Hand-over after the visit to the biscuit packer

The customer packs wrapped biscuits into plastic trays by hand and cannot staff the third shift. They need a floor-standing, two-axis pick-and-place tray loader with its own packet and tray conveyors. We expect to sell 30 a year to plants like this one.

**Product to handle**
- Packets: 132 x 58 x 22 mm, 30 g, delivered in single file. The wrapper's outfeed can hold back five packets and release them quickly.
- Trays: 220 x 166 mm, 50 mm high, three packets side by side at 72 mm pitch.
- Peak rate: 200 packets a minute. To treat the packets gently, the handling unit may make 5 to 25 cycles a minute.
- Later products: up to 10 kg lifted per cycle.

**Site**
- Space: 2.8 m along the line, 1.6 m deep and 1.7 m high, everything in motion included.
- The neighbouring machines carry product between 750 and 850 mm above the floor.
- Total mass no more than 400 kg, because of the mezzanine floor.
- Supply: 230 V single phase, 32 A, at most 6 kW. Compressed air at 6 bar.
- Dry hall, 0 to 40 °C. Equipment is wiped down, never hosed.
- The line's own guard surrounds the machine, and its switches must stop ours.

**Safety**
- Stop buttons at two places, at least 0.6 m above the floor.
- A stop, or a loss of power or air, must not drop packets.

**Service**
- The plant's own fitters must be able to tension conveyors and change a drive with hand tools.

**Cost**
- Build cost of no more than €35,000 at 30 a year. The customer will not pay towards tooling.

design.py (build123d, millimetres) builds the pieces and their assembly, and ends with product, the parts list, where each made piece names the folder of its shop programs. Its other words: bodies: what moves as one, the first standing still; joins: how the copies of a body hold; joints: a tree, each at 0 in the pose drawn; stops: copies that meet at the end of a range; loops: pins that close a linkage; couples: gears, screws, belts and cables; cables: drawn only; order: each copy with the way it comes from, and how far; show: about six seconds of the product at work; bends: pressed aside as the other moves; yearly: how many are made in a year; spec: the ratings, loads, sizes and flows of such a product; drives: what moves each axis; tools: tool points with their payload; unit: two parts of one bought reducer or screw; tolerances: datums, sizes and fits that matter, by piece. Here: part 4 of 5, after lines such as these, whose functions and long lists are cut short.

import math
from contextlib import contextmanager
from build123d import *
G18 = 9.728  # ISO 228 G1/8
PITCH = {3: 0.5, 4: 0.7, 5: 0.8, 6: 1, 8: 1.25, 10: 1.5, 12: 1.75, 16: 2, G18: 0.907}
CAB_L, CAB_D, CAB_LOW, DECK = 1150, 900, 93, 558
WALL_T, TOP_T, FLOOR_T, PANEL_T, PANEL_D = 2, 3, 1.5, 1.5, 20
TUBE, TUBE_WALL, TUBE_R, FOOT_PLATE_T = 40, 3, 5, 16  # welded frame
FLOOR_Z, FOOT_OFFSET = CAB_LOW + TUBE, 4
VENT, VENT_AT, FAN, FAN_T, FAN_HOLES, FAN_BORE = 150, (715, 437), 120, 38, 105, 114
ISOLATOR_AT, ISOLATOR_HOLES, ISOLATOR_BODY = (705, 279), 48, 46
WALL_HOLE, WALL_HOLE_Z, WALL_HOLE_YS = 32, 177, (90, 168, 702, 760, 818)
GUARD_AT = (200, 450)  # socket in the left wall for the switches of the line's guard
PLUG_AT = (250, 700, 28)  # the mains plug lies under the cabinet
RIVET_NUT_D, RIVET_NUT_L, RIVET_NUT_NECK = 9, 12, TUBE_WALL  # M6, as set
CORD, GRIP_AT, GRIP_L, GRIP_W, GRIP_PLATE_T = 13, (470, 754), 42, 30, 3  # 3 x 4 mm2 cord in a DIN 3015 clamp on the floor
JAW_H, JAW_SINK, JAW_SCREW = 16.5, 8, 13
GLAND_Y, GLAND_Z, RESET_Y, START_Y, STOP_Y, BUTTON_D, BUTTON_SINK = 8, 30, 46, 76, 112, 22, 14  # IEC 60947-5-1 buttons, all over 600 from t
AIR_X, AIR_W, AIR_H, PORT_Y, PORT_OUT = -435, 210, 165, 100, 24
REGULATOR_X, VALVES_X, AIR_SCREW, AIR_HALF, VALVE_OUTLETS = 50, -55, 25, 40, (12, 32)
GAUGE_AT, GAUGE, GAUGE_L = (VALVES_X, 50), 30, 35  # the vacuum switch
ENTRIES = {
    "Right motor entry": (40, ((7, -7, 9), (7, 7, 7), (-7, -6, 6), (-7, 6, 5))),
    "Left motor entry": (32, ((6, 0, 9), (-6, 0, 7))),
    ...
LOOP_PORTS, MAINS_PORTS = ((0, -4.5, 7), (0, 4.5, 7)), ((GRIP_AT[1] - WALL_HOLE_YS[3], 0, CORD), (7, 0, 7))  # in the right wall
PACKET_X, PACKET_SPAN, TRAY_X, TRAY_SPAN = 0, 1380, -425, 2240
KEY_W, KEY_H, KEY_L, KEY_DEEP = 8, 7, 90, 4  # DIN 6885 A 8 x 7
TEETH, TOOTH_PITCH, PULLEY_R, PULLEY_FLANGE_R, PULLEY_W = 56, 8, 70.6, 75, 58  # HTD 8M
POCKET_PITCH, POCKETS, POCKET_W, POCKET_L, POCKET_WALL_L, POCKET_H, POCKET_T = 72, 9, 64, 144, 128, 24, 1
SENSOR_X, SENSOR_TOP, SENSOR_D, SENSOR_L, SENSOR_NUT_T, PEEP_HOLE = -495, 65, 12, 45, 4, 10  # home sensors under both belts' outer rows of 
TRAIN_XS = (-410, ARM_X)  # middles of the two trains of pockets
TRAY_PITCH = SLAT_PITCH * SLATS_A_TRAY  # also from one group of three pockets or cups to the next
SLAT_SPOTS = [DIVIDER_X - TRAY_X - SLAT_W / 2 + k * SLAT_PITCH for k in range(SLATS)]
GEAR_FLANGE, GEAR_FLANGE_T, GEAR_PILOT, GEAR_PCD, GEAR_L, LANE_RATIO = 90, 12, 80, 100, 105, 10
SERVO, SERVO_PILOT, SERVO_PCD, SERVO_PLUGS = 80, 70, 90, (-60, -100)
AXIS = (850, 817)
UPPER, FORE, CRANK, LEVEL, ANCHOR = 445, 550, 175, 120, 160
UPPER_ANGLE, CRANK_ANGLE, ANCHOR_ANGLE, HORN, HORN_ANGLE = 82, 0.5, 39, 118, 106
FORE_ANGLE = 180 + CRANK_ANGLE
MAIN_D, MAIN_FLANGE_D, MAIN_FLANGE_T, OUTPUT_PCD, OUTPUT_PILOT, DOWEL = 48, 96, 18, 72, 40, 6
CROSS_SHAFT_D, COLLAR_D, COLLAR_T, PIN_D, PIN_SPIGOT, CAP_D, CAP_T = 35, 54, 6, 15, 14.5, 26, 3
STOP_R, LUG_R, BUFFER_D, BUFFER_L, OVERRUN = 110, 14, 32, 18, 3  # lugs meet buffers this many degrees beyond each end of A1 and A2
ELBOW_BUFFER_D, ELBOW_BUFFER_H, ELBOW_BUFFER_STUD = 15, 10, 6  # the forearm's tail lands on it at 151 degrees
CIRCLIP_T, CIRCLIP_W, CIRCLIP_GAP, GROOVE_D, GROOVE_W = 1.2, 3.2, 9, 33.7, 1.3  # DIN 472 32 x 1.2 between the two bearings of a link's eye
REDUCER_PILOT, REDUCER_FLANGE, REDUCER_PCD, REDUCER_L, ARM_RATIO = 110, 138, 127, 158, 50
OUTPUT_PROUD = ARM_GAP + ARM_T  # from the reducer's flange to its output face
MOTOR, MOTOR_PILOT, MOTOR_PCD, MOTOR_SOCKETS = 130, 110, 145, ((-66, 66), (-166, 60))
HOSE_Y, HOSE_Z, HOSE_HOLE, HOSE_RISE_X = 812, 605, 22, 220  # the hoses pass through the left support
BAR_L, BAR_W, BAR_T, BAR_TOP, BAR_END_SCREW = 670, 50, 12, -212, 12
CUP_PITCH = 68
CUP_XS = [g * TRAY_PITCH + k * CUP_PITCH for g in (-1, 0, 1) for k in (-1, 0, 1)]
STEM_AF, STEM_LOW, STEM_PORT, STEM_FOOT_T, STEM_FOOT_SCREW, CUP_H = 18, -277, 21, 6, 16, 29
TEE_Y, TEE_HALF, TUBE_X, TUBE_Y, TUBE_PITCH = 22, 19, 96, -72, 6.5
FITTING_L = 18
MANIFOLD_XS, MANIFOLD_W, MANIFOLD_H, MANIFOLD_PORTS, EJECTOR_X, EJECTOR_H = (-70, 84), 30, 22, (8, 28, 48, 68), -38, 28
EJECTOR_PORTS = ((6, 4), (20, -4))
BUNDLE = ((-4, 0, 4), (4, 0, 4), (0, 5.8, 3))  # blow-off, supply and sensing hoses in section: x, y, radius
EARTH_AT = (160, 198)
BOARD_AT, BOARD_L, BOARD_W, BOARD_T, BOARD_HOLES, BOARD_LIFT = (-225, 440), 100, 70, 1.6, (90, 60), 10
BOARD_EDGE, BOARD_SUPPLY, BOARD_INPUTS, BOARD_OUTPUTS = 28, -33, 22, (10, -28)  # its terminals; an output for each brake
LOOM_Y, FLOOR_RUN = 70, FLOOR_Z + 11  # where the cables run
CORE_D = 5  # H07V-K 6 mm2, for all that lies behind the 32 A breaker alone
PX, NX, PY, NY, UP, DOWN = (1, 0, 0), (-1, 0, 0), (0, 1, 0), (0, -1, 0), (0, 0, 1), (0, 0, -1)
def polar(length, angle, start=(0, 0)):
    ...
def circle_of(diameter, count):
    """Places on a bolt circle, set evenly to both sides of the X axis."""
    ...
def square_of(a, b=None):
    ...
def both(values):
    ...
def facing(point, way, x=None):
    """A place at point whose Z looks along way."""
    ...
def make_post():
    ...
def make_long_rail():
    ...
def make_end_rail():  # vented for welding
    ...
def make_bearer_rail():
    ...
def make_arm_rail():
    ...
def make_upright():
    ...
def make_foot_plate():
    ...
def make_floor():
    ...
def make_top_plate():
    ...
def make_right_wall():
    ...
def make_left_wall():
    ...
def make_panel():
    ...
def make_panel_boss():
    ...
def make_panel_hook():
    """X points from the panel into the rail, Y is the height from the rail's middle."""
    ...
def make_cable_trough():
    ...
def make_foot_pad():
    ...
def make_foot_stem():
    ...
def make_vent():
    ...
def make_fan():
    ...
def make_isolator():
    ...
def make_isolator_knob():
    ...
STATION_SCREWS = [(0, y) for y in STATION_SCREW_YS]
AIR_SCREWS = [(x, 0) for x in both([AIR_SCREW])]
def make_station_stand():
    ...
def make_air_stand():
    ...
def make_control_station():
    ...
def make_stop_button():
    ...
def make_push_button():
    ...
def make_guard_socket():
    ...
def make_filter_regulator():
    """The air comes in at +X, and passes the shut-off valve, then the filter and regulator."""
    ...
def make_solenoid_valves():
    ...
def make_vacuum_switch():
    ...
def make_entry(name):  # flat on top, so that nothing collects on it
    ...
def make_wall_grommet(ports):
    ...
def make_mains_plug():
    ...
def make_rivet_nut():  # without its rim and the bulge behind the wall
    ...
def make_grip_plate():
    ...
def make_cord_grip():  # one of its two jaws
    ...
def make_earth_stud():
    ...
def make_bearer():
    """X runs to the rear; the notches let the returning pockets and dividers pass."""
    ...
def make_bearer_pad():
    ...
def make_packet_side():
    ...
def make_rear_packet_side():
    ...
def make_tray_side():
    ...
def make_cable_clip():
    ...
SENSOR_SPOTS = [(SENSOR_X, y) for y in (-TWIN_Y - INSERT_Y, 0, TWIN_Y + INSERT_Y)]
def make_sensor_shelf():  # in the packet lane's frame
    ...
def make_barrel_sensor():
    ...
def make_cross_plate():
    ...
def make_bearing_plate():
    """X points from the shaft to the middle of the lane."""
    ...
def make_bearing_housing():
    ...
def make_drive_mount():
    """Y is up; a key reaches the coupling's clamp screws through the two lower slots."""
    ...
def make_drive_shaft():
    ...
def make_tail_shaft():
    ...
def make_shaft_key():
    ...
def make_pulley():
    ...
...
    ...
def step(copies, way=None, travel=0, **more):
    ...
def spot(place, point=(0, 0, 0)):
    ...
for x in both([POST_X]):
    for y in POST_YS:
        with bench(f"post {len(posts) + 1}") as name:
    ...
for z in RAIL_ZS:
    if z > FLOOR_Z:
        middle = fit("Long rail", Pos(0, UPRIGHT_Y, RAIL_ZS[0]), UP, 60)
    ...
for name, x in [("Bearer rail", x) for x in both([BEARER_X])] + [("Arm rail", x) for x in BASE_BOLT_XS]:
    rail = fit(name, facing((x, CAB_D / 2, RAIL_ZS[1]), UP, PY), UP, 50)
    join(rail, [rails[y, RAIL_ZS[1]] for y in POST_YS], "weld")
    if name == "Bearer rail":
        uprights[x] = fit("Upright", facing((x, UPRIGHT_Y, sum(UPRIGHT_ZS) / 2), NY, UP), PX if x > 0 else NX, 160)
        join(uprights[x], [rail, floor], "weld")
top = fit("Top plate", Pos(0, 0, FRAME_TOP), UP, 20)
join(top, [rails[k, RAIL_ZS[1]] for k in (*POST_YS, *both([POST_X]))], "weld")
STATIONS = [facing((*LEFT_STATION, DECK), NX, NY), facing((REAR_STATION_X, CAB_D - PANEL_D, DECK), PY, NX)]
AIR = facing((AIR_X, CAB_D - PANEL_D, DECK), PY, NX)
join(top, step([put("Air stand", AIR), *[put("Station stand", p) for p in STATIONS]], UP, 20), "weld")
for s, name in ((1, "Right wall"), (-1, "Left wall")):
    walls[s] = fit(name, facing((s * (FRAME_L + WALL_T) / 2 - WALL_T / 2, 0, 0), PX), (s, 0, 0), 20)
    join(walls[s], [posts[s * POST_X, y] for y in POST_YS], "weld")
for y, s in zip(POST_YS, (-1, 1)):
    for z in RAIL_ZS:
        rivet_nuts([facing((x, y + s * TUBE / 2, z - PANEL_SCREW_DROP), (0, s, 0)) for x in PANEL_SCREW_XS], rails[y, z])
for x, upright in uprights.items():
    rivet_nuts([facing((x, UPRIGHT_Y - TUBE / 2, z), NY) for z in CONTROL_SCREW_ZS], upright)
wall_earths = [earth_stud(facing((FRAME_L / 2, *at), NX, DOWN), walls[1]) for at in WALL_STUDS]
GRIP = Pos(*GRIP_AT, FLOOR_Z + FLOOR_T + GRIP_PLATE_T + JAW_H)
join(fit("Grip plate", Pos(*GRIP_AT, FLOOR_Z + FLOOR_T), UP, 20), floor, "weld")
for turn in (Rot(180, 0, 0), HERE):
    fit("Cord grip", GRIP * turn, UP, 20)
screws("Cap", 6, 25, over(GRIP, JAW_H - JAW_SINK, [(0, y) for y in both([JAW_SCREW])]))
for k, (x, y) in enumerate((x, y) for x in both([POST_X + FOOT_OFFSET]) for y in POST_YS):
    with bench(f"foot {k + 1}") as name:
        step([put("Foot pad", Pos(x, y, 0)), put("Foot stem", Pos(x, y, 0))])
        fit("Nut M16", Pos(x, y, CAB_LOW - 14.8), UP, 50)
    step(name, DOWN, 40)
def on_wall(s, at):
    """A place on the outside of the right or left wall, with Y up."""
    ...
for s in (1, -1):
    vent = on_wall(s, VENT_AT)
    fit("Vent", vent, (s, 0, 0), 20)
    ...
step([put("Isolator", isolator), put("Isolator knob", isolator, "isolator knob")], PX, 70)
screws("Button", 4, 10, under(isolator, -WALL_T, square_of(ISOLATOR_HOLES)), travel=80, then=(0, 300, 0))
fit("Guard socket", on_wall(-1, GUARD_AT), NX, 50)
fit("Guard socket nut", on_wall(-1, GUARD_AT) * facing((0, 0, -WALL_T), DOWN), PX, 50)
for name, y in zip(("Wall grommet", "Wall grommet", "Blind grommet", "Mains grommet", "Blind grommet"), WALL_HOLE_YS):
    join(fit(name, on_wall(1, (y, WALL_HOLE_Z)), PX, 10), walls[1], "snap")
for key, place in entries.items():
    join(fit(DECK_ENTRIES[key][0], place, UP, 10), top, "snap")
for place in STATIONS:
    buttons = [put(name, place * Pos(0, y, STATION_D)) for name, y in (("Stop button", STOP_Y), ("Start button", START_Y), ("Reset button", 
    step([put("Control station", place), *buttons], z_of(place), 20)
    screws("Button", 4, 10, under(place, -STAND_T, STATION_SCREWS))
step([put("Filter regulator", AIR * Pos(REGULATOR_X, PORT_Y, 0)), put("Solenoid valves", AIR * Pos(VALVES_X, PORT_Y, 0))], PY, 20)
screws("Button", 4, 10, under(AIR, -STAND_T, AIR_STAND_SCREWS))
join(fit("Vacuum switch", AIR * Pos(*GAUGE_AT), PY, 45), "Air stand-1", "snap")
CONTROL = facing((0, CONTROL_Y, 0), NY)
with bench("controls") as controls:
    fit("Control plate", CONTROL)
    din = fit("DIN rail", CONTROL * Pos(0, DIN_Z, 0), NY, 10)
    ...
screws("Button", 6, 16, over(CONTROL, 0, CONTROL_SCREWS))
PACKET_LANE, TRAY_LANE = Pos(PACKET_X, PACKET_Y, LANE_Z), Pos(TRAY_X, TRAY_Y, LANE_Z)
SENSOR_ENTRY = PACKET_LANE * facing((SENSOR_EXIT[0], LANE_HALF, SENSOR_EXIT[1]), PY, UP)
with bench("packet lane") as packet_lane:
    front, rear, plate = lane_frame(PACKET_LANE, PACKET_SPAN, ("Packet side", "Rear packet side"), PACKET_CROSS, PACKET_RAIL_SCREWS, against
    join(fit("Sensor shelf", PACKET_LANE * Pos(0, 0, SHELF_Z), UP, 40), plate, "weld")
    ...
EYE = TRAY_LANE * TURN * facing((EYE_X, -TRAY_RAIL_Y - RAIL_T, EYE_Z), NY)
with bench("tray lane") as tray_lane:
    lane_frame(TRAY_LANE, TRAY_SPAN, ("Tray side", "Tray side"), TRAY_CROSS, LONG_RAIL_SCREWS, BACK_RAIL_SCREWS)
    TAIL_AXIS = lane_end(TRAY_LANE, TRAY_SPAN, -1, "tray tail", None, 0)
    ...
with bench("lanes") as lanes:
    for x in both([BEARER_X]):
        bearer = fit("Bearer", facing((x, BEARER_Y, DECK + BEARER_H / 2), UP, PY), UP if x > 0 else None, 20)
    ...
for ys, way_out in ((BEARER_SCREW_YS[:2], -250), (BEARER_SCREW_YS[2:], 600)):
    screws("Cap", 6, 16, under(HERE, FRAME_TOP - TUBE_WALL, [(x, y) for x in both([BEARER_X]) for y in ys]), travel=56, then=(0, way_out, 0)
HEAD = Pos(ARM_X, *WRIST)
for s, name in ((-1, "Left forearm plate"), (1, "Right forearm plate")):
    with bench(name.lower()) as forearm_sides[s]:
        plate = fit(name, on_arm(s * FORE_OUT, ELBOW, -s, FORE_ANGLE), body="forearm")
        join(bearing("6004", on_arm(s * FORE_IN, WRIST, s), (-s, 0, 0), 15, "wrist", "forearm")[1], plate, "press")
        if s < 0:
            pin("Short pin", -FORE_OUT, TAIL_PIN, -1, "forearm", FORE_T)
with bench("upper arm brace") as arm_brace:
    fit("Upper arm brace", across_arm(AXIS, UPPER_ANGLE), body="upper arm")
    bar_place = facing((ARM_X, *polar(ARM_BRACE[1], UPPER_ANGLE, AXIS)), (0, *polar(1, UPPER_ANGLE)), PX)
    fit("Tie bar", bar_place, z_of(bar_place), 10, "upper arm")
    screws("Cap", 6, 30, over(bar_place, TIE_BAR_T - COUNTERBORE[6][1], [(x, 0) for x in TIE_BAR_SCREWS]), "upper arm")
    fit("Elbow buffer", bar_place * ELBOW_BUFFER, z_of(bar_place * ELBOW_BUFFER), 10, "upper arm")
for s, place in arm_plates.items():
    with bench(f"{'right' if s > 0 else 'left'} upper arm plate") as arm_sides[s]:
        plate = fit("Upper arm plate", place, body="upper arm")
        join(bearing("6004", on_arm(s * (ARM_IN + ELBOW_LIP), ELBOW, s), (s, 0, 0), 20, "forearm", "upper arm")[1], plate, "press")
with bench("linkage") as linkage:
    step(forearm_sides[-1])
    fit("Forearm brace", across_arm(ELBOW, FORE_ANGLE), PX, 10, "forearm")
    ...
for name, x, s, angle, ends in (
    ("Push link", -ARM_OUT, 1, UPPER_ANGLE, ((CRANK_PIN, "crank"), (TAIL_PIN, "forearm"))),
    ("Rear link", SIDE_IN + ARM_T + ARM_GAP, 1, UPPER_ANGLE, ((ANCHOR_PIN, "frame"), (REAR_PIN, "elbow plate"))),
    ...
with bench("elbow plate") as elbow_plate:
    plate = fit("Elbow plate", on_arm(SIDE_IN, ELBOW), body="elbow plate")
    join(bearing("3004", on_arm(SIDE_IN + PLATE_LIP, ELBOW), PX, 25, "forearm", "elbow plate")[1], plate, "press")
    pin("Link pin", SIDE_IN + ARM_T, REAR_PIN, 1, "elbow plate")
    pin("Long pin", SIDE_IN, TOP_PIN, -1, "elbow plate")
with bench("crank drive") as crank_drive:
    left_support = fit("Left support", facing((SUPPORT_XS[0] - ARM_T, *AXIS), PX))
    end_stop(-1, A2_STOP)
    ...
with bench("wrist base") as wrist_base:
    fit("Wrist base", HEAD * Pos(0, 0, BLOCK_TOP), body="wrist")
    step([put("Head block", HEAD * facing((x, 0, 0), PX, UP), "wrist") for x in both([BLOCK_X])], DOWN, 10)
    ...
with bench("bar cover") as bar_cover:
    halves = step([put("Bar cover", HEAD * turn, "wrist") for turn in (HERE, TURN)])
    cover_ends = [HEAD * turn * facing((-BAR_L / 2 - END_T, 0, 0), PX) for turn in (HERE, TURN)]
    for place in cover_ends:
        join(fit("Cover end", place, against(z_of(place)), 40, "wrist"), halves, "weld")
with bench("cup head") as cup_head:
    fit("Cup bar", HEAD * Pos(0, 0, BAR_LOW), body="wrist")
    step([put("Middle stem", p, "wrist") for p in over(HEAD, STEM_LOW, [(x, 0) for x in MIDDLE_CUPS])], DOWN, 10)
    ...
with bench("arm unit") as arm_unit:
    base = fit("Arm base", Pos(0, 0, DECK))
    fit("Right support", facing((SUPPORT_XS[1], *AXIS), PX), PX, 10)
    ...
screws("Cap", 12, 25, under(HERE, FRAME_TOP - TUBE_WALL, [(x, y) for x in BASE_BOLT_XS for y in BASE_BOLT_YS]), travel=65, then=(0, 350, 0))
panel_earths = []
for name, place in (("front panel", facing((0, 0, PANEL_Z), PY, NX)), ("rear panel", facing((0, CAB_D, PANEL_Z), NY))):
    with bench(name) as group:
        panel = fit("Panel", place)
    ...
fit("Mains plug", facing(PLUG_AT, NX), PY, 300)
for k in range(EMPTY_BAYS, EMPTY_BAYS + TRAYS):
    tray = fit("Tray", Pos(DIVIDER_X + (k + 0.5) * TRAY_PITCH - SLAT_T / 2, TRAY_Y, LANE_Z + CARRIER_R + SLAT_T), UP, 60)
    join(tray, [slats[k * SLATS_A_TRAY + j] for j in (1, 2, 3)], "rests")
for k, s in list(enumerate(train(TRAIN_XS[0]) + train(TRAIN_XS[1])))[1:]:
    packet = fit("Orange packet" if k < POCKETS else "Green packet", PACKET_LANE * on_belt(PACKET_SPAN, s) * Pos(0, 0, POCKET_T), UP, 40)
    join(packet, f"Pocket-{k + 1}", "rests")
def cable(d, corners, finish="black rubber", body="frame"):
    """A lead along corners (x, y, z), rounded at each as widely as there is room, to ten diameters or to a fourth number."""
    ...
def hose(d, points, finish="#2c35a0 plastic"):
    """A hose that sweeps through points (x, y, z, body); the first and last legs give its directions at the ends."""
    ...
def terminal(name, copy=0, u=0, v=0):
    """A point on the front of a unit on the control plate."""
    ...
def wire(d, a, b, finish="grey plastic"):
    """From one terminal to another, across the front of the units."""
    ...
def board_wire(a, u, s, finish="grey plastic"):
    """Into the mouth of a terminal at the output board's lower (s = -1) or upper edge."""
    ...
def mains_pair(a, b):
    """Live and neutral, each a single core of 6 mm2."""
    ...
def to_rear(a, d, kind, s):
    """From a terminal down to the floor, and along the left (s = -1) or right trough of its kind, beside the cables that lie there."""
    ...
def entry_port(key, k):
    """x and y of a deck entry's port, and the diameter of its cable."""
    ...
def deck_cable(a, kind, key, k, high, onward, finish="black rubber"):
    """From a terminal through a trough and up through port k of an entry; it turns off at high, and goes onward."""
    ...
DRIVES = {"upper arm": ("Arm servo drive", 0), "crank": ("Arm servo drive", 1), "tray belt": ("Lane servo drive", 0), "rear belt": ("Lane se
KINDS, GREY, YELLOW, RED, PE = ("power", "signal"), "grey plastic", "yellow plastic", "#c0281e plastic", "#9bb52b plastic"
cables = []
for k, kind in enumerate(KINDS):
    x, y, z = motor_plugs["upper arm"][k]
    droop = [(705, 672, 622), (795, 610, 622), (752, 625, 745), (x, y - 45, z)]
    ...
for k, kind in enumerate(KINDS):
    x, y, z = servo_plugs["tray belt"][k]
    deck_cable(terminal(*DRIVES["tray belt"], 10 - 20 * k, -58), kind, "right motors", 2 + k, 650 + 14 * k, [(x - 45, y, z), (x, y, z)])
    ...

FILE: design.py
# The packet lane's three sensors: out through its rear side, above the lower runs, and down between the lanes
for k, at in enumerate(SENSOR_SPOTS):
    a, (u, v, d), end = terminal("Motion controller", 0, 8 * k - 48, 0), entry_port("sensors", k), spot(PACKET_LANE, (*at, SENSOR_TOP - SENSOR_L))
    x, _, z = spot(SENSOR_ENTRY, (ENTRIES["Sensor entry"][1][k][0], 0, 0))
    cables.append(cable(d, [a, (a[0], 140, a[2]), (u, 140, 340), (u, v, 340), (u, v, z, 30), (x, v, z, 30), (x, end[1], z, 20), (end[0], end[1], z, 20), end], GREY))

# Tray eye, valves, vacuum switch and fan
x, y, z = spot(EYE, (0, 0, 28))
deck_cable(terminal("Motion controller", 0, 40, -30), "signal", "eye", 0, z, [(x, y, z)], GREY)
x, y, z = spot(AIR, (VALVES_X - AIR_HALF, PORT_Y + 25, VALVE_OUTLETS[0]))
deck_cable(terminal("Motion controller", 0, -25, -28), "signal", "air", 0, z, [(x + 35, entry_port("air", 0)[1], z), (x + 35, y, z), (x, y, z)], GREY)
x, y, z = spot(AIR, (GAUGE_AT[0] + 7, GAUGE_AT[1], -GAUGE_L))
deck_cable(terminal("Motion controller", 0, -40, -28), "signal", "air", 1, z, [(x, y, z)], GREY)
x, y, z = spot(on_wall(1, VENT_AT), (-FAN / 2, 0, -WALL_T - FAN_T / 2))
cables.append(cable(4, to_rear(terminal("Low voltage terminals", 0, 22, -14), 4, "signal", 1) + [(530, y - 30, FLOOR_RUN), (x, y - 30, z), (x, y, z)], GREY))

# The safety relay's inputs: the guard's socket, the left station from below, and the rear one through the right wall and round the corner
wall_x = CAB_L / 2
x, y, z = spot(on_wall(-1, GUARD_AT), (0, 0, -20))
relay = terminal("Safety relay", 0, 0, 35)
cables.append(cable(5, [(x, y, z), (x + 35, y, z), (x + 35, 125, 320), (relay[0], 125, relay[2]), relay], YELLOW))
(x, y, z), rear_gland = (spot(place, (0, GLAND_Y, GLAND_Z)) for place in STATIONS)
cables.append(cable(7, to_rear(terminal("Safety relay", 0, -5, -22), 7, "signal", -1) + [(x, y, FLOOR_RUN), (x, y, z)]))
y = WALL_HOLE_YS[3] + MAINS_PORTS[1][0]
outside = [(wall_x + 75, y, WALL_HOLE_Z, 28), (wall_x + 15, CAB_D - 35, 135), (wall_x + 12, CAB_D + 30, 130), (*rear_gland[:2], 220), rear_gland]
cables.append(cable(7, to_rear(terminal("Safety relay", 0, 5, -22), 7, "signal", 1) + [(340, y + 20, 205), (480, y + 8, 205), (535, y, WALL_HOLE_Z), *outside]))

# Mains, from the plug through the wall to the isolator, and on through the controls
x, y, z = spot(on_wall(1, ISOLATOR_AT), (0, 0, -60))
cord_y, cord_z = spot(GRIP)[1:]
outside = [PLUG_AT, (450, PLUG_AT[1], 28), (540, 760, 68), (640, 770, 72), (640, cord_y, WALL_HOLE_Z)]
cables.append(cable(CORD, outside + [(550, cord_y, WALL_HOLE_Z), (505, cord_y, cord_z), (395, cord_y, cord_z), (395, y, z - 12), (x, y, z - 12)]))
cables.append(cable(CORD, to_rear(terminal("Circuit breaker", 0, 0, -26), CORD, "power", 1) + [(x - 150, y - 25, FLOOR_RUN), (x - 150, y, z + 12), (x, y, z + 12)]))

# Earth, all of 6 mm2: the cord's core has the first stud to itself; the terminals and the rear panel have one each, and the front panel's lead goes to the terminals.
inlet, feed, spare = wall_earths
cables.append(cable(CORE_D, [(x, y, z - 12), (x - 30, y, z - 12), (x - 30, inlet[1][1], inlet[1][2]), *inlet[::-1]], PE))
cables.append(cable(CORE_D, to_rear(terminal("Mains terminals", 0, 28, -12), CORE_D, "power", 1) + [(535, feed[1][1] - 25, FLOOR_RUN), *feed[::-1]], PE))
x, y, z = terminal("Mains terminals", 0, 14, -12)
cables.append(cable(CORE_D, [*panel_earths[0], (330, 40, 190), (x, 90, 190), (x, y - 60, z), (x, y, z)], PE))
cables.append(cable(CORE_D, [*panel_earths[1], (330, 830, 200), (500, 815, 205), *spare[::-1]], PE))
cables += [
    *mains_pair(terminal("Circuit breaker", 0, 0, 26), terminal("Mains filter", 0, 0, -45)),
    *mains_pair(terminal("Mains filter", 0, 0, 45), terminal("Contactor", 0, 8, 24)),
    *mains_pair(terminal("Contactor", 0, 0, -24), terminal("Contactor", 1, 0, -24)),
    *mains_pair(terminal("Contactor", 1, 8, 24), terminal("Mains terminals", 0, 42, 12)),
    *mains_pair(terminal("Mains filter", 0, -10, 25), terminal("Control breaker", 0, 0, 26)),
    wire(6, terminal("Control breaker", 0, 0, -26), terminal("Power supply", 0, 0, 40)),
    wire(6, terminal("Control breaker", 0, 0, -14), terminal(*DRIVES["front belt"], -8, 42)),
    *[wire(6, terminal(*a, -8, 42), terminal(*b, 8, 42)) for a, b in zip(DRIVES.values(), list(DRIVES.values())[1:])],
    wire(5, terminal("Power supply", 0, 0, -40), terminal("Low voltage terminals", 0, 22, 12), RED),
    wire(4, terminal("Low voltage terminals", 0, 8, 12), terminal("Motion controller", 0, -40, 28), RED),
    wire(4, terminal("Low voltage terminals", 0, 8, -12), terminal("Safety relay", 0, 0, -35), RED),
    board_wire(terminal("Safety relay", 0, 0, 22), BOARD_SUPPLY, -1, RED),
    wire(5, terminal("Safety relay", 0, -5, 0), terminal("Motion controller", 0, -20, 28), YELLOW),
    wire(5, terminal("Motion controller", 0, 30, 28), terminal(*DRIVES["front belt"], 0, 10), "#3d8f4a plastic"),
    *[wire(4, terminal("Safety relay", 0, 0, 10 - 20 * k), terminal("Contactor", k, -12, 0), YELLOW) for k in range(2)],
    wire(4, terminal("Safety relay", 0, 5, 28), terminal(*DRIVES["front belt"], 0, -20), YELLOW),
    *[wire(4, terminal(*a, -8, -20), terminal(*b, 8, -20), YELLOW) for a, b in zip(DRIVES.values(), list(DRIVES.values())[1:])],
    *[wire(8, terminal("Mains terminals", 0, 28 - 16 * k, 12), terminal(*drive, 0, 55)) for k, drive in enumerate(DRIVES.values())],
    *[wire(5, terminal(*a, -8, 0), terminal(*b, 8, 0), "#3d8f4a plastic") for a, b in zip(DRIVES.values(), list(DRIVES.values())[1:])],
    *[wire(4, terminal("Braking resistor", 0, 0, 45 - 20 * k), terminal("Arm servo drive", k, 0, 30)) for k in range(2)],
    wire(4, terminal("Braking resistor", 0, 0, -45), terminal("Safety relay", 0, -5, 28), YELLOW),
    *[board_wire(terminal("Arm servo drive", k, -14, -36), BOARD_INPUTS + 5 - 5 * k, -1) for k in range(2)],
    *[board_wire(terminal("Arm servo drive", k, 14, -42), BOARD_OUTPUTS[k], 1) for k in range(2)],
]
x, y, z = spot(CONTROL, (EARTH_AT[0] + 17, EARTH_AT[1], 2.6))
earth = terminal("Mains terminals", 0, 42, -12)
cables.append(cable(CORE_D, [(x, y, z), (x + 20, y, z), (x + 25, earth[1] - 20, z), (earth[0], earth[1] - 20, earth[2]), earth], PE))

# Links to the machines upstream and downstream; without those they are parked in loops through the right wall, on terminals of their own
for k, (_, v, d) in enumerate(LOOP_PORTS):
    a, b, z = terminal("Motion controller", 0, 10 * k, -28), terminal("Line terminals", 0, 12 * k - 6, -14), WALL_HOLE_Z + v
    loop = [(wall_x + 28, y, z, 24) for y in WALL_HOLE_YS[:2]]
    cables.append(cable(d, [a, (a[0], WALL_HOLE_YS[0], a[2]), (a[0] + 80, WALL_HOLE_YS[0], z), *loop, (500, WALL_HOLE_YS[1], z), (440, 125, z), (b[0], 125, z), (b[0], 165, b[2]), b]))

# Air: regulator and valves; then through the left support and up the arm to the ejector, and back from the manifold to the vacuum switch
# The hoses arch freely over the elbow shaft; their points are listed on the links that they follow
BLUE = "#2c35a0 plastic"
cables.append(cable(8, [spot(AIR, (x, PORT_Y, PORT_OUT)) for x in (REGULATOR_X - AIR_HALF, VALVES_X + AIR_HALF)], BLUE))
ARCH = [(250, 895, 800, "frame"), (275, 945, 940, "upper arm"), (290, 1020, 1140, "upper arm"), (292, 985, 1268, "upper arm"), (298, 850, 1328, "forearm"), (315, 650, 1338, "forearm"),
        (332, 430, 1310, "forearm"), (334, 305, 1252, "wrist"), (326, 256, 1180, "wrist")]
PORT_Z, DECK_TIE_XS = BAR_TOP + MANIFOLD_H, (-120, 20)
arch_spots = [Vector(p[:3]) for p in [(HOSE_RISE_X, HOSE_Y, HOSE_Z + 55), *ARCH, spot(HEAD, (10, -70, -128))]]
arch_ways = [(b - a).normalized() + (c - b).normalized() for a, b, c in zip(arch_spots, arch_spots[1:], arch_spots[2:])]
arch_places = [(facing(p[:3], way, way.cross(Vector(PX)).cross(way)), p[3]) for p, way in zip(ARCH, arch_ways)]
outlets = [[spot(AIR, (VALVES_X - AIR_HALF - out, PORT_Y, z)) for out in (0, 60)] for z in VALVE_OUTLETS[::-1]]
gauge = spot(AIR, (GAUGE_AT[0] - 7, GAUGE_AT[1], -GAUGE_L))
for (u, v, r), start, (px, py, pz) in zip(
    BUNDLE,
    [*outlets, [gauge, (gauge[0], HOSE_Y + BUNDLE[2][1], gauge[2])]],
    [*((EJECTOR_X + x, y, PORT_Z + EJECTOR_H) for x, y in EJECTOR_PORTS), (MANIFOLD_PORTS[0], 0, PORT_Z + FITTING_L)],
):
    rising = [(HOSE_RISE_X + u, HOSE_Y + v, HOSE_Z + z, "frame") for z in (42, 55)]
    inside = cable(2 * r, start + [*((x, HOSE_Y + v, HOSE_Z - u) for x in (-200, *DECK_TIE_XS)), (HOSE_RISE_X + u, HOSE_Y + v, HOSE_Z - u, 35 + u), rising[0][:3]], BLUE)
    aside = (MANIFOLD_PORTS[0] - px) * 0.55
    head = [(px + 1.3 * aside + 4, -70, -128), (px + aside, py - 30, -131), (px + aside / 4, py - 6, -140), (px, py, pz + 1), (px, py, pz)]
    outside = hose(2 * r, rising + [(*spot(place, (u, v, 0)), body) for place, body in arch_places] + [(*spot(HEAD, p), "wrist") for p in head])
    cables.append({**inside, "through": inside["through"] + outside["through"][1:]})

# Vacuum tubes from the manifold over the cover to each group of cups, and from cup to cup
TEE_Z = STEM_LOW + STEM_PORT
for k, (first, s) in enumerate(((CUP_XS[2], 1), (CUP_XS[5], 1), (CUP_XS[6], -1))):
    port, x = MANIFOLD_PORTS[1 + k], TUBE_X + TUBE_PITCH * k
    down = [(port, 0, PORT_Z + FITTING_L), (port, 0, -136), (port + 6, -36, -136), (x, TUBE_Y, -146), (x, TUBE_Y, TEE_Z - (10, 0, 0)[k])]
    reach_in = [[(-20, -48, TEE_Z - 10), (first + 60, -TEE_Y, TEE_Z)], [(first + 52, -TEE_Y, TEE_Z)], [(first - 45, -TEE_Y, TEE_Z)]][k]
    middle, last = first - s * CUP_PITCH, first - 2 * s * CUP_PITCH
    for corners in (
        down + reach_in + [(first + s * TEE_HALF, -TEE_Y, TEE_Z)],
        [(first - s * TEE_HALF, -TEE_Y, TEE_Z), (middle + s * TEE_HALF, -TEE_Y, TEE_Z)],
        [(middle - s * TEE_HALF, -TEE_Y, TEE_Z), (middle - s * (TEE_HALF + 6), -TEE_Y, TEE_Z), (last, -62, TEE_Z), (last, -STEM_AF / 2 - FITTING_L, TEE_Z)],
    ):
        cables.append(cable(6, [spot(HEAD, p) for p in corners], BLUE, "wrist"))


# Ties bundle the hoses over the deck and the arm, and the tubes in front of the cover.
deck_ties = [(facing((x, HOSE_Y, HOSE_Z), PX, DOWN), "frame") for x in DECK_TIE_XS]
for place, body in deck_ties + arch_places[4:6] + arch_places[7:]:
    step(put("Hose tie", place, body), in_place="tied")
for z in (-200, -218):
    step(put("Tube tie", HEAD * Pos(TUBE_X + TUBE_PITCH, TUBE_Y, z), "wrist"), in_place="tied")


def reach(y, z):
    dy, dz = y - AXIS[0], z - STEM_LOW + CUP_H - AXIS[1]
    far = math.hypot(dy, dz)
    upper = math.degrees(math.atan2(dz, dy) - math.acos((UPPER**2 + far**2 - FORE**2) / (2 * UPPER * far)))
    elbow = polar(UPPER, upper)
    return {"A1": round(upper - UPPER_ANGLE, 2), "A2": round(math.degrees(math.atan2(dz - elbow[1], dy - elbow[0])) % 360 - FORE_ANGLE, 2)}


def index(travel):
    """The degrees of a pulley that move its belt so far."""
    return round(360 * travel / (TEETH * TOOTH_PITCH), 2)


# Once the cups have lifted, the full train comes under them, and the empty one runs round until its first pocket is where the other's last was filled.
FRONT_RUN = TRAIN_XS[1] - TRAIN_XS[0]
REAR_RUN = 2 * PACKET_SPAN + TEETH * TOOTH_PITCH - FRONT_RUN - 2 * (TRAY_PITCH + POCKET_PITCH)


def copies(name, piece):
    return [place * piece for place in places[name]]


if __name__ == "__main__":
    assembly = Compound(children=[
        *copies("Post", make_post()),  # Post
        *copies("Foot plate", make_foot_plate()),  # Foot plate
        *copies("Long rail", make_long_rail()),  # Long rail
        *copies("End rail", make_end_rail()),  # End rail
        *copies("Floor", make_floor()),  # Floor
        *copies("Cable trough", make_cable_trough()),  # Cable trough
        *copies("Bearer rail", make_bearer_rail()),  # Bearer rail
        *copies("Upright", make_upright()),  # Upright
        *copies("Arm rail", make_arm_rail()),  # Arm rail
        *copies("Top plate", make_top_plate()),  # Top plate
        *copies("Air stand", make_air_stand()),  # Air stand
        *copies("Station stand", make_station_stand()),  # Station stand
        *copies("Right wall", make_right_wall()),  # Right wall
        *copies("Left wall", make_left_wall()),  # Left wall
        *copies("Rivet nut", make_rivet_nut()),  # Rivet nut
        *copies("Earth stud", make_earth_stud()),  # Earth stud
        *copies("Stud lug", make_earth_lug(6)),  # Stud lug
        *copies("Grip plate", make_grip_plate()),  # Grip plate
        *copies("Cord grip", make_cord_grip()),  # Cord grip
        *copies("Foot pad", make_foot_pad()),  # Foot pad
        *copies("Foot stem", make_foot_stem()),  # Foot stem
        *copies("Vent", make_vent()),  # Vent
        *copies("Fan", make_fan()),  # Fan
        *copies("Isolator", make_isolator()),  # Isolator
        *copies("Isolator knob", make_isolator_knob()),  # Isolator knob
        *copies("Guard socket", make_guard_socket()),  # Guard socket
        *copies("Guard socket nut", make_nut(16, 19, 5)),  # Guard socket nut
        *copies("Wall grommet", make_wall_grommet(LOOP_PORTS)),  # Wall grommet
        *copies("Mains grommet", make_wall_grommet(MAINS_PORTS)),  # Mains grommet
        *copies("Blind grommet", make_wall_grommet(())),  # Blind grommet
        *copies("Right motor entry", make_entry("Right motor entry")),  # Right motor entry
        *copies("Left motor entry", make_entry("Left motor entry")),  # Left motor entry
        *copies("Twin entry", make_entry("Twin entry")),  # Twin entry
        *copies("Sensor entry", make_entry("Sensor entry")),  # Sensor entry
        *copies("Eye entry", make_entry("Eye entry")),  # Eye entry
        *copies("Station entry", make_entry("Station entry")),  # Station entry
        *copies("Foot grommet", make_entry("Foot grommet")),  # Foot grommet
        *copies("Control station", make_control_station()),  # Control station
        *copies("Stop button", make_stop_button()),  # Stop button
        *copies("Start button", make_push_button()),  # Start button
        *copies("Reset button", make_push_button()),  # Reset button
        *copies("Filter regulator", make_filter_regulator()),  # Filter regulator
        *copies("Solenoid valves", make_solenoid_valves()),  # Solenoid valves
        *copies("Vacuum switch", make_vacuum_switch()),  # Vacuum switch
        *copies("Control plate", make_control_plate()),  # Control plate
        *copies("DIN rail", make_din_rail()),  # DIN rail
        *copies("Arm servo drive", screwed_unit("Arm servo drive", 6)),  # Arm servo drive
        *copies("Lane servo drive", screwed_unit("Lane servo drive", 6)),  # Lane servo drive
        *copies("Mains filter", screwed_unit("Mains filter")),  # Mains filter
        *copies("Braking resistor", screwed_unit("Braking resistor")),  # Braking resistor
        *copies("Circuit breaker", clipped_unit("Circuit breaker")),  # Circuit breaker
        *copies("Contactor", clipped_unit("Contactor")),  # Contactor
        *copies("Mains terminals", clipped_unit("Mains terminals")),  # Mains terminals
        *copies("Control breaker", clipped_unit("Control breaker")),  # Control breaker
        *copies("Power supply", clipped_unit("Power supply")),  # Power supply
        *copies("Safety relay", clipped_unit("Safety relay")),  # Safety relay
        *copies("Motion controller", clipped_unit("Motion controller")),  # Motion controller
        *copies("Low voltage terminals", clipped_unit("Low voltage terminals")),  # Low voltage terminals
        *copies("Line terminals", clipped_unit("Line terminals")),  # Line terminals
        *copies("Earth lug", make_earth_lug()),  # Earth lug
        *copies("Board spacer", make_board_spacer()),  # Board spacer
        *copies("Output board", make_output_board()),  # Output board
        *copies("Packet side", make_packet_side()),  # Packet side
        *copies("Rear packet side", make_rear_packet_side()),  # Rear packet side
        *copies("Sensor shelf", make_sensor_shelf()),  # Sensor shelf
        *copies("Home sensor", make_barrel_sensor()),  # Home sensor
        *copies("Packet eye", make_barrel_sensor()),  # Packet eye
        *copies("Sensor nut", make_nut(SENSOR_D, 17, SENSOR_NUT_T)),  # Sensor nut
        *copies("Cable clip", make_cable_clip()),  # Cable clip
        *copies("Cross plate", make_cross_plate()),  # Cross plate
        *copies("Drive shaft", make_drive_shaft()),  # Drive shaft
        *copies("Shaft key", make_shaft_key()),  # Shaft key
        *copies("Pulley", make_pulley()),  # Pulley
        *copies("Idler hub", make_idler_hub()),  # Idler hub
        *copies("Idler", make_idler()),  # Idler
        *copies("Bearing plate", make_bearing_plate()),  # Bearing plate
        *copies("Drive mount", make_drive_mount()),  # Drive mount
        *copies("Bearing housing", make_bearing_housing()),  # Bearing housing
        *copies("Take-up washer", make_ring(8.4, 21, 4)),  # Take-up washer
        *copies("Coupling", make_coupling()),  # Coupling
        *copies("Gearbox case", make_gearbox_case()),  # Gearbox case
        *copies("Gearbox output", make_gearbox_output()),  # Gearbox output
        *copies("Gearbox input", make_gearbox_input()),  # Gearbox input
        *copies("Servo flange", make_servo_flange()),  # Servo flange
        *copies("Servo stator", make_servo_stator()),  # Servo stator
        *copies("Servo cap", make_servo_cap()),  # Servo cap
        *copies("Servo rotor", make_servo_rotor()),  # Servo rotor
        *copies("Servo plug", make_servo_plug()),  # Servo plug
        *copies("Front belt", make_front_belt()),  # Front belt
        *copies("Rear belt", make_rear_belt()),  # Rear belt
        *copies("Packet strip", make_packet_strip()),  # Packet strip
        *copies("Packet return strip", make_packet_return_strip()),  # Packet return strip
        *copies("Return strip", make_return_strip()),  # Return strip
        *copies("Pocket", make_pocket()),  # Pocket
        *copies("Rail bracket", make_rail_bracket()),  # Rail bracket
        *copies("Packet rail", make_packet_rail()),  # Packet rail
        *copies("Tray side", make_tray_side()),  # Tray side
        *copies("Tail shaft", make_tail_shaft()),  # Tail shaft
        *copies("Tray belt", make_tray_belt()),  # Tray belt
        *copies("Tray strip", make_tray_strip()),  # Tray strip
        *copies("Divider", make_divider()),  # Divider
        *copies("Slat", make_slat()),  # Slat
        *copies("Long tray rail", make_long_tray_rail()),  # Long tray rail
        *copies("Back tray rail", make_back_tray_rail()),  # Back tray rail
        *copies("Photo-eye", make_photo_eye()),  # Photo-eye
        *copies("Bearer", make_bearer()),  # Bearer
        *copies("Bearer pad", make_bearer_pad()),  # Bearer pad
        *copies("Left forearm plate", make_left_forearm_plate()),  # Left forearm plate
        *copies("Short pin", make_short_pin()),  # Short pin
        *copies("Pin cap", make_pin_cap()),  # Pin cap
        *copies("Right forearm plate", make_right_forearm_plate()),  # Right forearm plate
        *copies("Upper arm brace", make_upper_arm_brace()),  # Upper arm brace
        *copies("Tie bar", make_tie_bar()),  # Tie bar
        *copies("Elbow buffer", make_elbow_buffer()),  # Elbow buffer
        *copies("Forearm brace", make_forearm_brace()),  # Forearm brace
        *copies("Shaft collar", make_shaft_collar()),  # Shaft collar
        *copies("Elbow shaft", make_elbow_shaft()),  # Elbow shaft
        *copies("Wrist shaft", make_wrist_shaft()),  # Wrist shaft
        *copies("Shaft spacer", make_shaft_spacer()),  # Shaft spacer
        *copies("Upper arm plate", make_upper_arm_plate()),  # Upper arm plate
        *copies("Main shaft", make_main_shaft()),  # Main shaft
        *copies("Push link", make_push_link()),  # Push link
        *copies("Rear link", make_rear_link()),  # Rear link

        *copies("Top link", make_top_link()),  # Top link
        *copies("Circlip", make_circlip()),  # Circlip
        *copies("Shim ring", make_ring(PIN_D, 21, GROOVE_W)),  # Shim ring
        *copies("Elbow plate", make_elbow_plate()),  # Elbow plate
        *copies("Link pin", make_link_pin()),  # Link pin
        *copies("Long pin", make_long_pin()),  # Long pin
        *copies("Left support", make_left_support()),  # Left support
        *copies("Reducer housing", make_reducer_housing()),  # Reducer housing
        *copies("Reducer plug", make_reducer_plug()),  # Reducer plug
        *copies("Reducer gear case", make_reducer_gear_case()),  # Reducer gear case
        *copies("Reducer adapter", make_reducer_adapter()),  # Reducer adapter
        *copies("Reducer output", make_reducer_output()),  # Reducer output
        *copies("Reducer input", make_reducer_input()),  # Reducer input
        *copies("Crank", make_crank()),  # Crank
        *copies("Crank stub", make_crank_stub()),  # Crank stub
        *copies("Wrist base", make_wrist_base()),  # Wrist base
        *copies("Head block", make_head_block()),  # Head block
        *copies("Left box cover", make_left_box_cover()),  # Left box cover
        *copies("Right box cover", make_right_box_cover()),  # Right box cover
        *copies("Rear box cover", make_rear_box_cover()),  # Rear box cover
        *copies("Bar cover", make_bar_cover()),  # Bar cover
        *copies("Cover end", make_cover_end()),  # Cover end
        *copies("Cup bar", make_cup_bar()),  # Cup bar
        *copies("Middle stem", make_middle_stem()),  # Middle stem
        *copies("Outer stem", make_outer_stem()),  # Outer stem
        *copies("Stem foot", make_stem_foot()),  # Stem foot
        *copies("Manifold", make_manifold()),  # Manifold
        *copies("Gallery plug", make_gallery_plug()),  # Gallery plug
        *copies("Ejector", make_ejector()),  # Ejector
        *copies("Push-in fitting", make_push_in_fitting()),  # Push-in fitting
        *copies("Push-in tee", make_push_in_tee()),  # Push-in tee
        *copies("Cup fitting", make_cup_fitting()),  # Cup fitting
        *copies("Cup bellows", make_cup_bellows()),  # Cup bellows
        *copies("Cup lip", make_cup_lip()),  # Cup lip
        *copies("Arm base", make_arm_base()),  # Arm base
        *copies("Right support", make_right_support()),  # Right support
        *copies("Support tie", make_support_tie()),  # Support tie
        *copies("Bearing cap", make_bearing_cap()),  # Bearing cap
        *copies("Elbow cap", make_elbow_cap()),  # Elbow cap
        *copies("Buffer", make_ring(PIN_D, BUFFER_D, BUFFER_L)),  # Buffer
        *copies("Elbow spacer", make_elbow_spacer()),  # Elbow spacer
        *copies("Left wrist post", make_left_wrist_post()),  # Left wrist post
        *copies("Right wrist post", make_right_wrist_post()),  # Right wrist post
        *copies("Arm motor", make_arm_motor()),  # Arm motor
        *copies("Arm rotor", make_arm_rotor()),  # Arm rotor
        *copies("Motor plug", make_motor_plug()),  # Motor plug
        *copies("Encoder battery", make_encoder_battery()),  # Encoder battery
        *copies("Cable sleeve", make_ring(7, 9, 10)),  # Cable sleeve
        *copies("Panel", make_panel()),  # Panel
        *copies("Panel boss", make_panel_boss()),  # Panel boss
        *copies("Panel hook", make_panel_hook()),  # Panel hook
        *copies("Mains plug", make_mains_plug()),  # Mains plug
        *copies("Tray", make_tray()),  # Tray
        *copies("Orange packet", make_packet()),  # Orange packet
        *copies("Green packet", make_packet()),  # Green packet
        *copies("Hose tie", make_hose_tie()),  # Hose tie
        *copies("Tube tie", make_tube_tie()),  # Tube tie
        *copies("Bearing 3004 inner", make_inner_ring("3004")),  # Bearing 3004 inner
        *copies("Bearing 3004 outer", make_outer_ring("3004")),  # Bearing 3004 outer
        *copies("Bearing 6002 inner", make_inner_ring("6002")),  # Bearing 6002 inner
        *copies("Bearing 6002 outer", make_outer_ring("6002")),  # Bearing 6002 outer
        *copies("Bearing 6004 inner", make_inner_ring("6004")),  # Bearing 6004 inner
        *copies("Bearing 6004 outer", make_outer_ring("6004")),  # Bearing 6004 outer
        *copies("Bearing 6203 inner", make_inner_ring("6203")),  # Bearing 6203 inner
        *copies("Bearing 6203 outer", make_outer_ring("6203")),  # Bearing 6203 outer
        *copies("Button screw M4x6", make_button_screw(4, 6)),  # Button screw M4x6
        *copies("Button screw M4x6 with thread lock", make_button_screw(4, 6)),  # Button screw M4x6 with thread lock
        *copies("Button screw M4x8", make_button_screw(4, 8)),  # Button screw M4x8
        *copies("Button screw M4x10", make_button_screw(4, 10)),  # Button screw M4x10
        *copies("Button screw M4x10 with thread lock", make_button_screw(4, 10)),  # Button screw M4x10 with thread lock
        *copies("Button screw M4x12", make_button_screw(4, 12)),  # Button screw M4x12
        *copies("Button screw M6x16", make_button_screw(6, 16)),  # Button screw M6x16
        *copies("Button screw M6x30", make_button_screw(6, 30)),  # Button screw M6x30
        *copies("Cap screw M3x6", make_cap_screw(3, 6)),  # Cap screw M3x6
        *copies("Cap screw M4x50", make_cap_screw(4, 50)),  # Cap screw M4x50
        *copies("Cap screw M5x10", make_cap_screw(5, 10)),  # Cap screw M5x10
        *copies("Cap screw M5x16", make_cap_screw(5, 16)),  # Cap screw M5x16
        *copies("Cap screw M5x20", make_cap_screw(5, 20)),  # Cap screw M5x20
        *copies("Cap screw M5x20 class 12.9", make_cap_screw(5, 20)),  # Cap screw M5x20 class 12.9
        *copies("Cap screw M6x16", make_cap_screw(6, 16)),  # Cap screw M6x16
        *copies("Cap screw M6x16 with thread lock", make_cap_screw(6, 16)),  # Cap screw M6x16 with thread lock
        *copies("Cap screw M6x20", make_cap_screw(6, 20)),  # Cap screw M6x20
        *copies("Cap screw M6x20 with thread lock", make_cap_screw(6, 20)),  # Cap screw M6x20 with thread lock
        *copies("Cap screw M6x25", make_cap_screw(6, 25)),  # Cap screw M6x25
        *copies("Cap screw M6x30", make_cap_screw(6, 30)),  # Cap screw M6x30
        *copies("Cap screw M6x35", make_cap_screw(6, 35)),  # Cap screw M6x35
        *copies("Cap screw M8x20", make_cap_screw(8, 20)),  # Cap screw M8x20
        *copies("Cap screw M8x20 with thread lock", make_cap_screw(8, 20)),  # Cap screw M8x20 with thread lock
        *copies("Cap screw M8x25", make_cap_screw(8, 25)),  # Cap screw M8x25
        *copies("Cap screw M8x30", make_cap_screw(8, 30)),  # Cap screw M8x30
        *copies("Cap screw M8x50", make_cap_screw(8, 50)),  # Cap screw M8x50
        *copies("Cap screw M10x25", make_cap_screw(10, 25)),  # Cap screw M10x25
        *copies("Cap screw M10x40 class 12.9", make_cap_screw(10, 40)),  # Cap screw M10x40 class 12.9
        *copies("Cap screw M12x25", make_cap_screw(12, 25)),  # Cap screw M12x25
        *copies("Countersunk screw M6x16 with thread lock", make_countersunk_screw(6, 16)),  # Countersunk screw M6x16 with thread lock
        *copies("Dowel 6x20", make_dowel(6, 20)),  # Dowel 6x20
        *copies("Dowel 6x30", make_dowel(6, 30)),  # Dowel 6x30
        *copies("Dowel 6x45", make_dowel(6, 45)),  # Dowel 6x45
        *copies("Dowel 8x24", make_dowel(8, 24)),  # Dowel 8x24
        *copies("Hexagon screw M8x110", make_hexagon_screw(8, 110)),  # Hexagon screw M8x110
        *copies("Nut M6", make_nut(6, 10, 5.2)),  # Nut M6
        *copies("Nut M8", make_nut(8, 13, 6.8)),  # Nut M8
        *copies("Nut M16", make_nut(16, 24, 14.8)),  # Nut M16
    ])


def made(name, material, finish):
    return {name: {"folder": name.lower().replace(" ", "_"), "material": material, "finish": finish}}


def all_made(material, finish, *names):
    return {name: entry for n in names for name, entry in made(n, material, finish).items()}


def bought(what, finish, grams, material=None, threads=(), **more):
    return {"bought": what, "finish": finish, "grams": grams, **({"material": material} if material else {}), **({"threads": list(threads)} if threads else {}), **more}


def thread(d, start, end, male=False, pitch=None):
    return {"male": male, "d": d, "pitch": pitch or PITCH[d], "from": list(start), "to": list(end)}


def tapped_at(d, spots, start, end):
    return [thread(d, (x, y, start), (x, y, end)) for x, y in spots]


def inserts(span, spots):
    return [thread(4, spot(p), spot(p, (0, 0, -6))) for p in insert_spots(span, spots)]


def hinge(name, on, moves, at, axis=PX, **more):
    return {"name": name, "type": "hinge", "on": on, "moves": moves, "at": list(at), "axis": list(axis), **more}


STAINLESS, ALUMINIUM, BRUSHED, SILVER, DARK = "stainless steel 304", "aluminium 6061-T6", "brushed stainless steel", "anodised aluminium", "#8c857c nickel"
ARM_MOTOR = "AC servo motor, 130 mm flange, 230 V 1 kW, 4.8 N m rated, 14.3 N m peak, 2000 rpm, multi-turn absolute encoder, brake 10 N m 24 V"
LANE_MOTOR = "AC servo motor, 80 mm flange, 230 V 750 W, 2.4 N m rated, 7.2 N m peak, 3000 rpm, multi-turn absolute encoder"
REDUCER = "planetary reducer size 110, flange output on tapered roller bearings, 50:1, 330 N m, input clamp hub"
GEARBOX = "planetary gearbox size 80, 10:1, 50 N m, input clamp hub"
IDLER = "idler pulley HTD 8M, 56 teeth, on two ball bearings, with clamp hub 25 and keyway"
CUP = "bellows suction cup 37 mm, silicone, G1/8"
FOOT = "levelling foot M16, pad 80 mm"
SWITCH = "rotary isolator switch 230 V 32 A, two poles, lockable"
STATION = "control station 24 V, IP65, with emergency stop button of two channels, start and reset"
BELT = "polyurethane timing belt HTD 8M, 50 x {}, 5.6 high with 3 mm food-grade backing, pin joint, with steel M4 tooth inserts"
LANE_AXES = {"front belt": LEFT_AXIS, "rear belt": RIGHT_AXIS, "tray belt": TRAY_AXIS}

product = {
    "name": "Two-axis pick-and-place packaging robot with packet and tray conveyors",
    "yearly": 30,
    "pieces": {
        **all_made(STAINLESS, BRUSHED, "Post", "Long rail", "End rail", "Bearer rail", "Arm rail", "Upright", "Floor", "Top plate", "Right wall", "Left wall", "Panel", "Panel boss", "Bearer", "Bearer pad"),
        **all_made(STAINLESS, BRUSHED, "Panel hook", "Cable trough", "Station stand", "Air stand", "Rear packet side", "Sensor shelf"),
        **all_made(STAINLESS, BRUSHED, "Packet side", "Tray side", "Cross plate", "Pocket", "Slat", "Divider", "Packet rail", "Long tray rail", "Back tray rail"),
        **all_made(STAINLESS, BRUSHED, "Left box cover", "Right box cover", "Rear box cover", "Bar cover", "Cover end", "Stem foot"),
        **all_made(ALUMINIUM, SILVER, "Bearing plate", "Bearing housing", "Drive mount", "Rail bracket", "Support tie", "Upper arm plate", "Upper arm brace", "Tie bar", "Left forearm plate", "Right forearm plate"),
        **all_made(ALUMINIUM, SILVER, "Forearm brace", "Push link", "Rear link", "Top link", "Left wrist post", "Right wrist post", "Wrist base", "Head block", "Cup bar", "Middle stem", "Outer stem", "Manifold"),
        **all_made("steel C45", DARK, "Arm base", "Left support", "Right support", "Crank", "Elbow plate", "Main shaft", "Elbow shaft", "Wrist shaft", "Crank stub"),
        **all_made("steel C45", "blackened steel", "Link pin", "Short pin", "Long pin"),
        **all_made("stainless steel 303", "stainless steel", "Drive shaft", "Tail shaft", "Shaft collar", "Shaft spacer", "Elbow spacer", "Bearing cap", "Elbow cap", "Pin cap"),
        **all_made("HDPE", "#efecd6 plastic", "Packet strip", "Tray strip", "Packet return strip", "Return strip"),  # UHMW polyethylene
        "Foot plate": {**made("Foot plate", STAINLESS, BRUSHED)["Foot plate"], "threads": [thread(16, (FOOT_OFFSET, 0, 0), (FOOT_OFFSET, 0, FOOT_PLATE_T))]},
        **made("Control plate", "mild steel S235", "zinc steel"),
        **made("Output board", "FR4", "green"),
        "Arm motor": bought(ARM_MOTOR, "#232126 paint", 5900, "steel", [thread(28, (x + 3, 0, z), (x + 16, 0, z), True, 1.41) for z, x in MOTOR_SOCKETS]),
        "Arm rotor": bought(ARM_MOTOR, "steel", 2400, "steel"),
        "Motor plug": bought("circular plug MS3106, size 18, 23 A", "#464c33 paint", 70, "aluminium", [thread(28, (0, 0, 5.5), (0, 0, 16), False, 1.41)]),
        "Encoder battery": bought("holder with a 3.6 V lithium cell, moulded on the encoder cable", "black plastic", 15, "PA6"),
        "Cable sleeve": bought("marker sleeve for a 7 mm cable", "white plastic", 0.3, "PVC"),
        "Buffer": bought(f"polyurethane buffer bush {PIN_D} x {BUFFER_D} x {BUFFER_L}, 92 Shore A", "#c9772b rubber", 14, "TPU"),
        "Elbow buffer": bought(f"polyurethane buffer {ELBOW_BUFFER_D} x {ELBOW_BUFFER_H} with M5 stud, 92 Shore A", "#c9772b rubber", 4, "TPU", [thread(5, (0, 0, 0), (0, 0, -ELBOW_BUFFER_STUD), True)]),
        "Reducer housing": bought(REDUCER, "blackened steel", 1500, "steel"),
        "Reducer plug": bought(REDUCER, "zinc steel", 1.2, "steel"),
        "Reducer gear case": bought(REDUCER, "#9a9590 steel", 1300, "steel"),
        "Reducer adapter": bought(REDUCER, "aluminium", 1100, "aluminium", tapped_at(8, circle_of(MOTOR_PCD, 4), REDUCER_L, REDUCER_L - 20)),
        "Reducer output": bought(REDUCER, "steel", 2300, "steel", tapped_at(8, circle_of(OUTPUT_PCD, 8), -OUTPUT_PROUD, 16 - OUTPUT_PROUD)),
        "Reducer input": bought(REDUCER, "steel", 500, "steel"),
        "Servo flange": bought(LANE_MOTOR, "aluminium", 150, "aluminium"),
        "Servo stator": bought(LANE_MOTOR, "#2c2a2c paint", 1400, "steel"),
        "Servo cap": bought(LANE_MOTOR, "aluminium", 300, "aluminium"),
        "Servo rotor": bought(LANE_MOTOR, "steel", 650, "steel"),
        "Servo plug": bought("keyed servo plug, 230 V 15 A", "black plastic", 15, "PA6"),
        "Gearbox case": bought(GEARBOX, "aluminium", 1500, "aluminium", tapped_at(5, circle_of(SERVO_PCD, 4), GEAR_L, GEAR_L - 14)),
        "Gearbox output": bought(GEARBOX, "steel", 650, "steel"),
        "Gearbox input": bought(GEARBOX, "steel", 250, "steel"),
        "Coupling": bought("clamp shaft coupling 44 x 54, bores 20, 60 N m", "aluminium", 170, "aluminium"),
        "Pulley": bought("timing pulley HTD 8M, 56 teeth, for a 50 mm belt, with taper clamp bush 25 and keyway", "#4a433e hard anodised aluminium", 1450, "aluminium"),
        "Idler": bought(IDLER, "#4a433e hard anodised aluminium", 1300, "aluminium"),
        "Idler hub": bought(IDLER, "steel", 300, "steel"),
        "Shaft key": bought(f"parallel key DIN 6885 A {KEY_W} x {KEY_H} x {KEY_L}", "steel", 38, "steel"),
        **{name: bought(BELT.format(3208), "white plastic", 1550, "TPU", inserts(PACKET_SPAN, train(x))) for name, x in zip(("Front belt", "Rear belt"), TRAIN_XS)},
        "Tray belt": bought(BELT.format(4928), "white plastic", 2550, "TPU", inserts(TRAY_SPAN, SLAT_SPOTS)),
        **{f"Bearing {size} {ring}": {"bought": f"BEARING {size}"} for size in ("6002", "6004", "6203") for ring in ("inner", "outer")},
        **{f"Bearing 3004 {ring}": bought("double-row angular contact ball bearing 3004-2RS C3, 20 x 42 x 16", "steel", grams, "steel") for ring, grams in (("inner", 30), ("outer", 60))},
        "Circlip": bought(f"internal circlip DIN 472 32 x {CIRCLIP_T}", "blackened steel", 2.2, "spring steel", flexible=True),
        "Shim ring": bought(f"shim ring DIN 988 {PIN_D} x 21 x {GROOVE_W}", "steel", 1.7, "steel"),
        "Cup fitting": bought(CUP, "black plastic", 5, "aluminium", [thread(G18, (0, 0, 0), (0, 0, 6), True)]),
        "Cup bellows": bought(CUP, "#8fdc4f rubber", 3, "silicone"),
        "Cup lip": bought(CUP, "#4f8fd6 rubber", 3, "silicone"),
        "Push-in fitting": bought("push-in air fitting M5 for 6 mm tube", "white plastic", 5, "brass", [thread(5, (0, 0, 0), (0, 0, -4.5), True)]),
        "Push-in tee": bought("push-in swivel tee M5 for 6 mm tube", "white plastic", 9, "brass", [thread(5, (0, 0, 0), (0, 0, -4.5), True)]),
        "Hose tie": bought("cable tie 2.5 x 100", "white plastic", 0.2, "PA6"),
        "Tube tie": bought("cable tie 2.5 x 100", "white plastic", 0.2, "PA6"),
        "Gallery plug": bought("blanking plug G1/8 with seal", "nickel", 6, "brass", [thread(G18, (0, 0, 0), (0, 0, -6.5), True)]),
        "Ejector": bought("multi-stage vacuum ejector with non-return valve, blow-off port and face seal, 5 bar, -85 kPa", "black plastic", 90, "aluminium"),
        "Foot pad": bought(FOOT, "#38383c plastic", 110, "PA6"),
        "Foot stem": bought(FOOT, "stainless steel", 190, "stainless steel", [thread(16, (0, 0, 42), (0, 0, 125), True)]),
        "Vent": bought("louvred filter vent 150 x 150", "#dedad0 plastic", 190, "ABS", tapped_at(4, square_of(FAN_HOLES), 0, 12)),
        "Fan": bought("fan 120 x 38, 24 V 6 W", "black plastic", 280, "PBT-GF30"),
        "Isolator": bought(SWITCH, "#f7b545 plastic", 170, "PA6", tapped_at(4, square_of(ISOLATOR_HOLES), 0, 10)),
        "Isolator knob": bought(SWITCH, "#ea4a48 plastic", 25, "PA6"),
        "Control station": bought(STATION, "#f2c81e plastic", 210, "PC", tapped_at(4, STATION_SCREWS, 0, 10)),
        "Stop button": bought(STATION, "red plastic", 60, "PA6"),
        "Start button": bought(STATION, "green plastic", 30, "PA6"),
        "Reset button": bought(STATION, "blue plastic", 30, "PA6"),
        "Guard socket": bought("keyed panel socket M12, eight pins, 24 V, body M16 x 1.5", "nickel", 25, "brass", [thread(16, (0, 0, 0), (0, 0, -12), True, 1.5)]),
        "Guard socket nut": bought("lock nut M16 x 1.5", "nickel", 4, "brass", [thread(16, (0, 0, 0), (0, 0, 5), False, 1.5)]),
        **{name: bought(f"membrane grommet {WALL_HOLE}, IP65", "black rubber", 5, "rubber EPDM") for name in ("Wall grommet", "Mains grommet", "Blind grommet")},
        **{name: bought(f"membrane cable grommet {d}, IP65, with strain relief", "black rubber", d * d / 125, "rubber EPDM") for name, (d, _) in ENTRIES.items()},
        "Cable clip": bought("screw-down cable clamp for two cables, 6 and 5 mm, M4", "black plastic", 5, "PA6", tapped_at(4, [(0, 0)], 0, 7)),
        "Mains plug": bought("mains plug IEC 60309, 230 V 32 A", "#2a56b0 plastic", 230, "PA6"),
        "Arm servo drive": bought("servo drive 230 V 1 kW, 6 A rated, 18 A peak, separate control supply, bus input, brake output, ready contact, safe torque off", "#3a3c40 plastic", 1700),
        "Lane servo drive": bought("servo drive 230 V 750 W, 5 A rated, 15 A peak, separate control supply, bus input, encoder backup, ready contact, safe torque off", "#3a3c40 plastic", 1200),
        "Mains filter": bought("mains filter 250 V 32 A", "zinc steel", 450),
        "Braking resistor": bought("braking resistor, 2 x 50 ohm 100 W, with thermal switch", "aluminium", 300),
        "Solenoid valves": bought("two solenoid air valves on a base, 24 V 2 W with suppressors: 3/2 normally open for vacuum, 2/2 normally closed for blow-off", "aluminium", 320, "aluminium", tapped_at(4, AIR_SCREWS, 0, 10)),
        "Vacuum switch": bought("vacuum switch with display for a panel, 24 V, 0 to -100 kPa", "black plastic", 50, "ABS"),
        "Filter regulator": bought("air filter regulator G1/4, 6 bar, with lockable shut-off and dump valve", "#d8d8d4 plastic", 480, "aluminium", tapped_at(4, AIR_SCREWS, 0, 10)),
        "Circuit breaker": bought("circuit breaker 230 V 32 A, two poles", "white plastic", 230),
        "Control breaker": bought("circuit breaker 230 V 6 A", "white plastic", 120),
        "Contactor": bought("contactor 230 V 32 A, coil 24 V", "#55585c plastic", 380),
        "Mains terminals": bought("terminal block 230 V 41 A, live, neutral and earth, with a 16 A fuse for each drive", "grey plastic", 220),
        "Power supply": bought("power supply 230 V to 24 V 6 A", "aluminium", 600),
        "Safety relay": bought("safety relay 24 V, two channels, manual reset, with instant and delayed contacts", "yellow plastic", 190),
        "Motion controller": bought("motion PLC 24 V 12 W, five bus axes", "#2c2e32 plastic", 480),
        "Low voltage terminals": bought("terminal block 24 V 20 A, fused", "#2a56b0 plastic", 120),
        "Line terminals": bought("terminal block 24 V for signals, each way insulated", "grey plastic", 60),
        "DIN rail": bought("DIN rail TS 35 x 7.5, 720 long", "zinc steel", 250, "steel"),
        "Earth lug": bought("earth ring terminal M4", "tin", 2, "copper"),
        "Stud lug": bought("earth ring terminal M6", "tin", 3, "copper"),
        "Earth stud": bought("earth weld stud M6 x 12", "stainless steel", 5, "stainless steel", [thread(6, (0, 0, 2), (0, 0, 14), True)]),
        "Cord grip": bought(f"half of a cable clamp DIN 3015 for a {CORD} mm cord", "green plastic", 12, "PP"),
        "Grip plate": bought("weld plate DIN 3015, group 2", "stainless steel", 35, "stainless steel", tapped_at(6, [(0, y) for y in both([JAW_SCREW])], GRIP_PLATE_T + JAW_SINK - 0.5, 0)),
        "Rivet nut": bought("rivet nut M6, small head, knurled", "stainless steel", 3, "stainless steel", [thread(6, (0, 0, -RIVET_NUT_NECK), (0, 0, -RIVET_NUT_L))]),
        "Board spacer": bought("hexagon spacer M3 x 10, male and female", "nickel", 2, "brass", [thread(3, (0, 0, 0), (0, 0, -5), True), thread(3, (0, 0, BOARD_LIFT), (0, 0, BOARD_LIFT - 7))]),
        "Photo-eye": bought("diffuse photoelectric sensor 24 V", "black plastic", 20, "PBT-GF30"),
        **{name: bought(what, "nickel", 25, "brass", [thread(SENSOR_D, (0, 0, 0), (0, 0, -SENSOR_L), True, 1)])
           for name, what in (("Home sensor", "inductive proximity sensor M12 x 1, 24 V, range 6 mm"), ("Packet eye", "diffuse photoelectric sensor M12 x 1, 24 V"))},
        "Sensor nut": bought("lock nut M12 x 1", "nickel", 4, "brass", [thread(SENSOR_D, (0, 0, 0), (0, 0, SENSOR_NUT_T), False, 1)]),
        "Take-up washer": bought("washer DIN 7349 8.4 x 21 x 4", "#c9b98a zinc steel", 9, "steel"),
        **{f"Nut M{m}": {"bought": f"ISO4032 M{m}", "finish": "stainless steel"} for m in (6, 8, 16)},
        **{f"Dowel {size}": {"bought": f"ISO2338 {size}"} for size in ("6x20", "6x30", "6x45", "8x24")},
        **fasteners,
        "Tray": bought("biscuit tray", "#f4f5ff plastic", 45, "PP", prop=True),
        "Orange packet": bought("wrapped biscuit", "#f7c94a plastic", 30, "PP", prop=True),
        "Green packet": bought("wrapped biscuit, second flavour", "#d5dd62 plastic", 30, "PP", prop=True),
    },
    "bodies": bodies,
    "joins": joins,
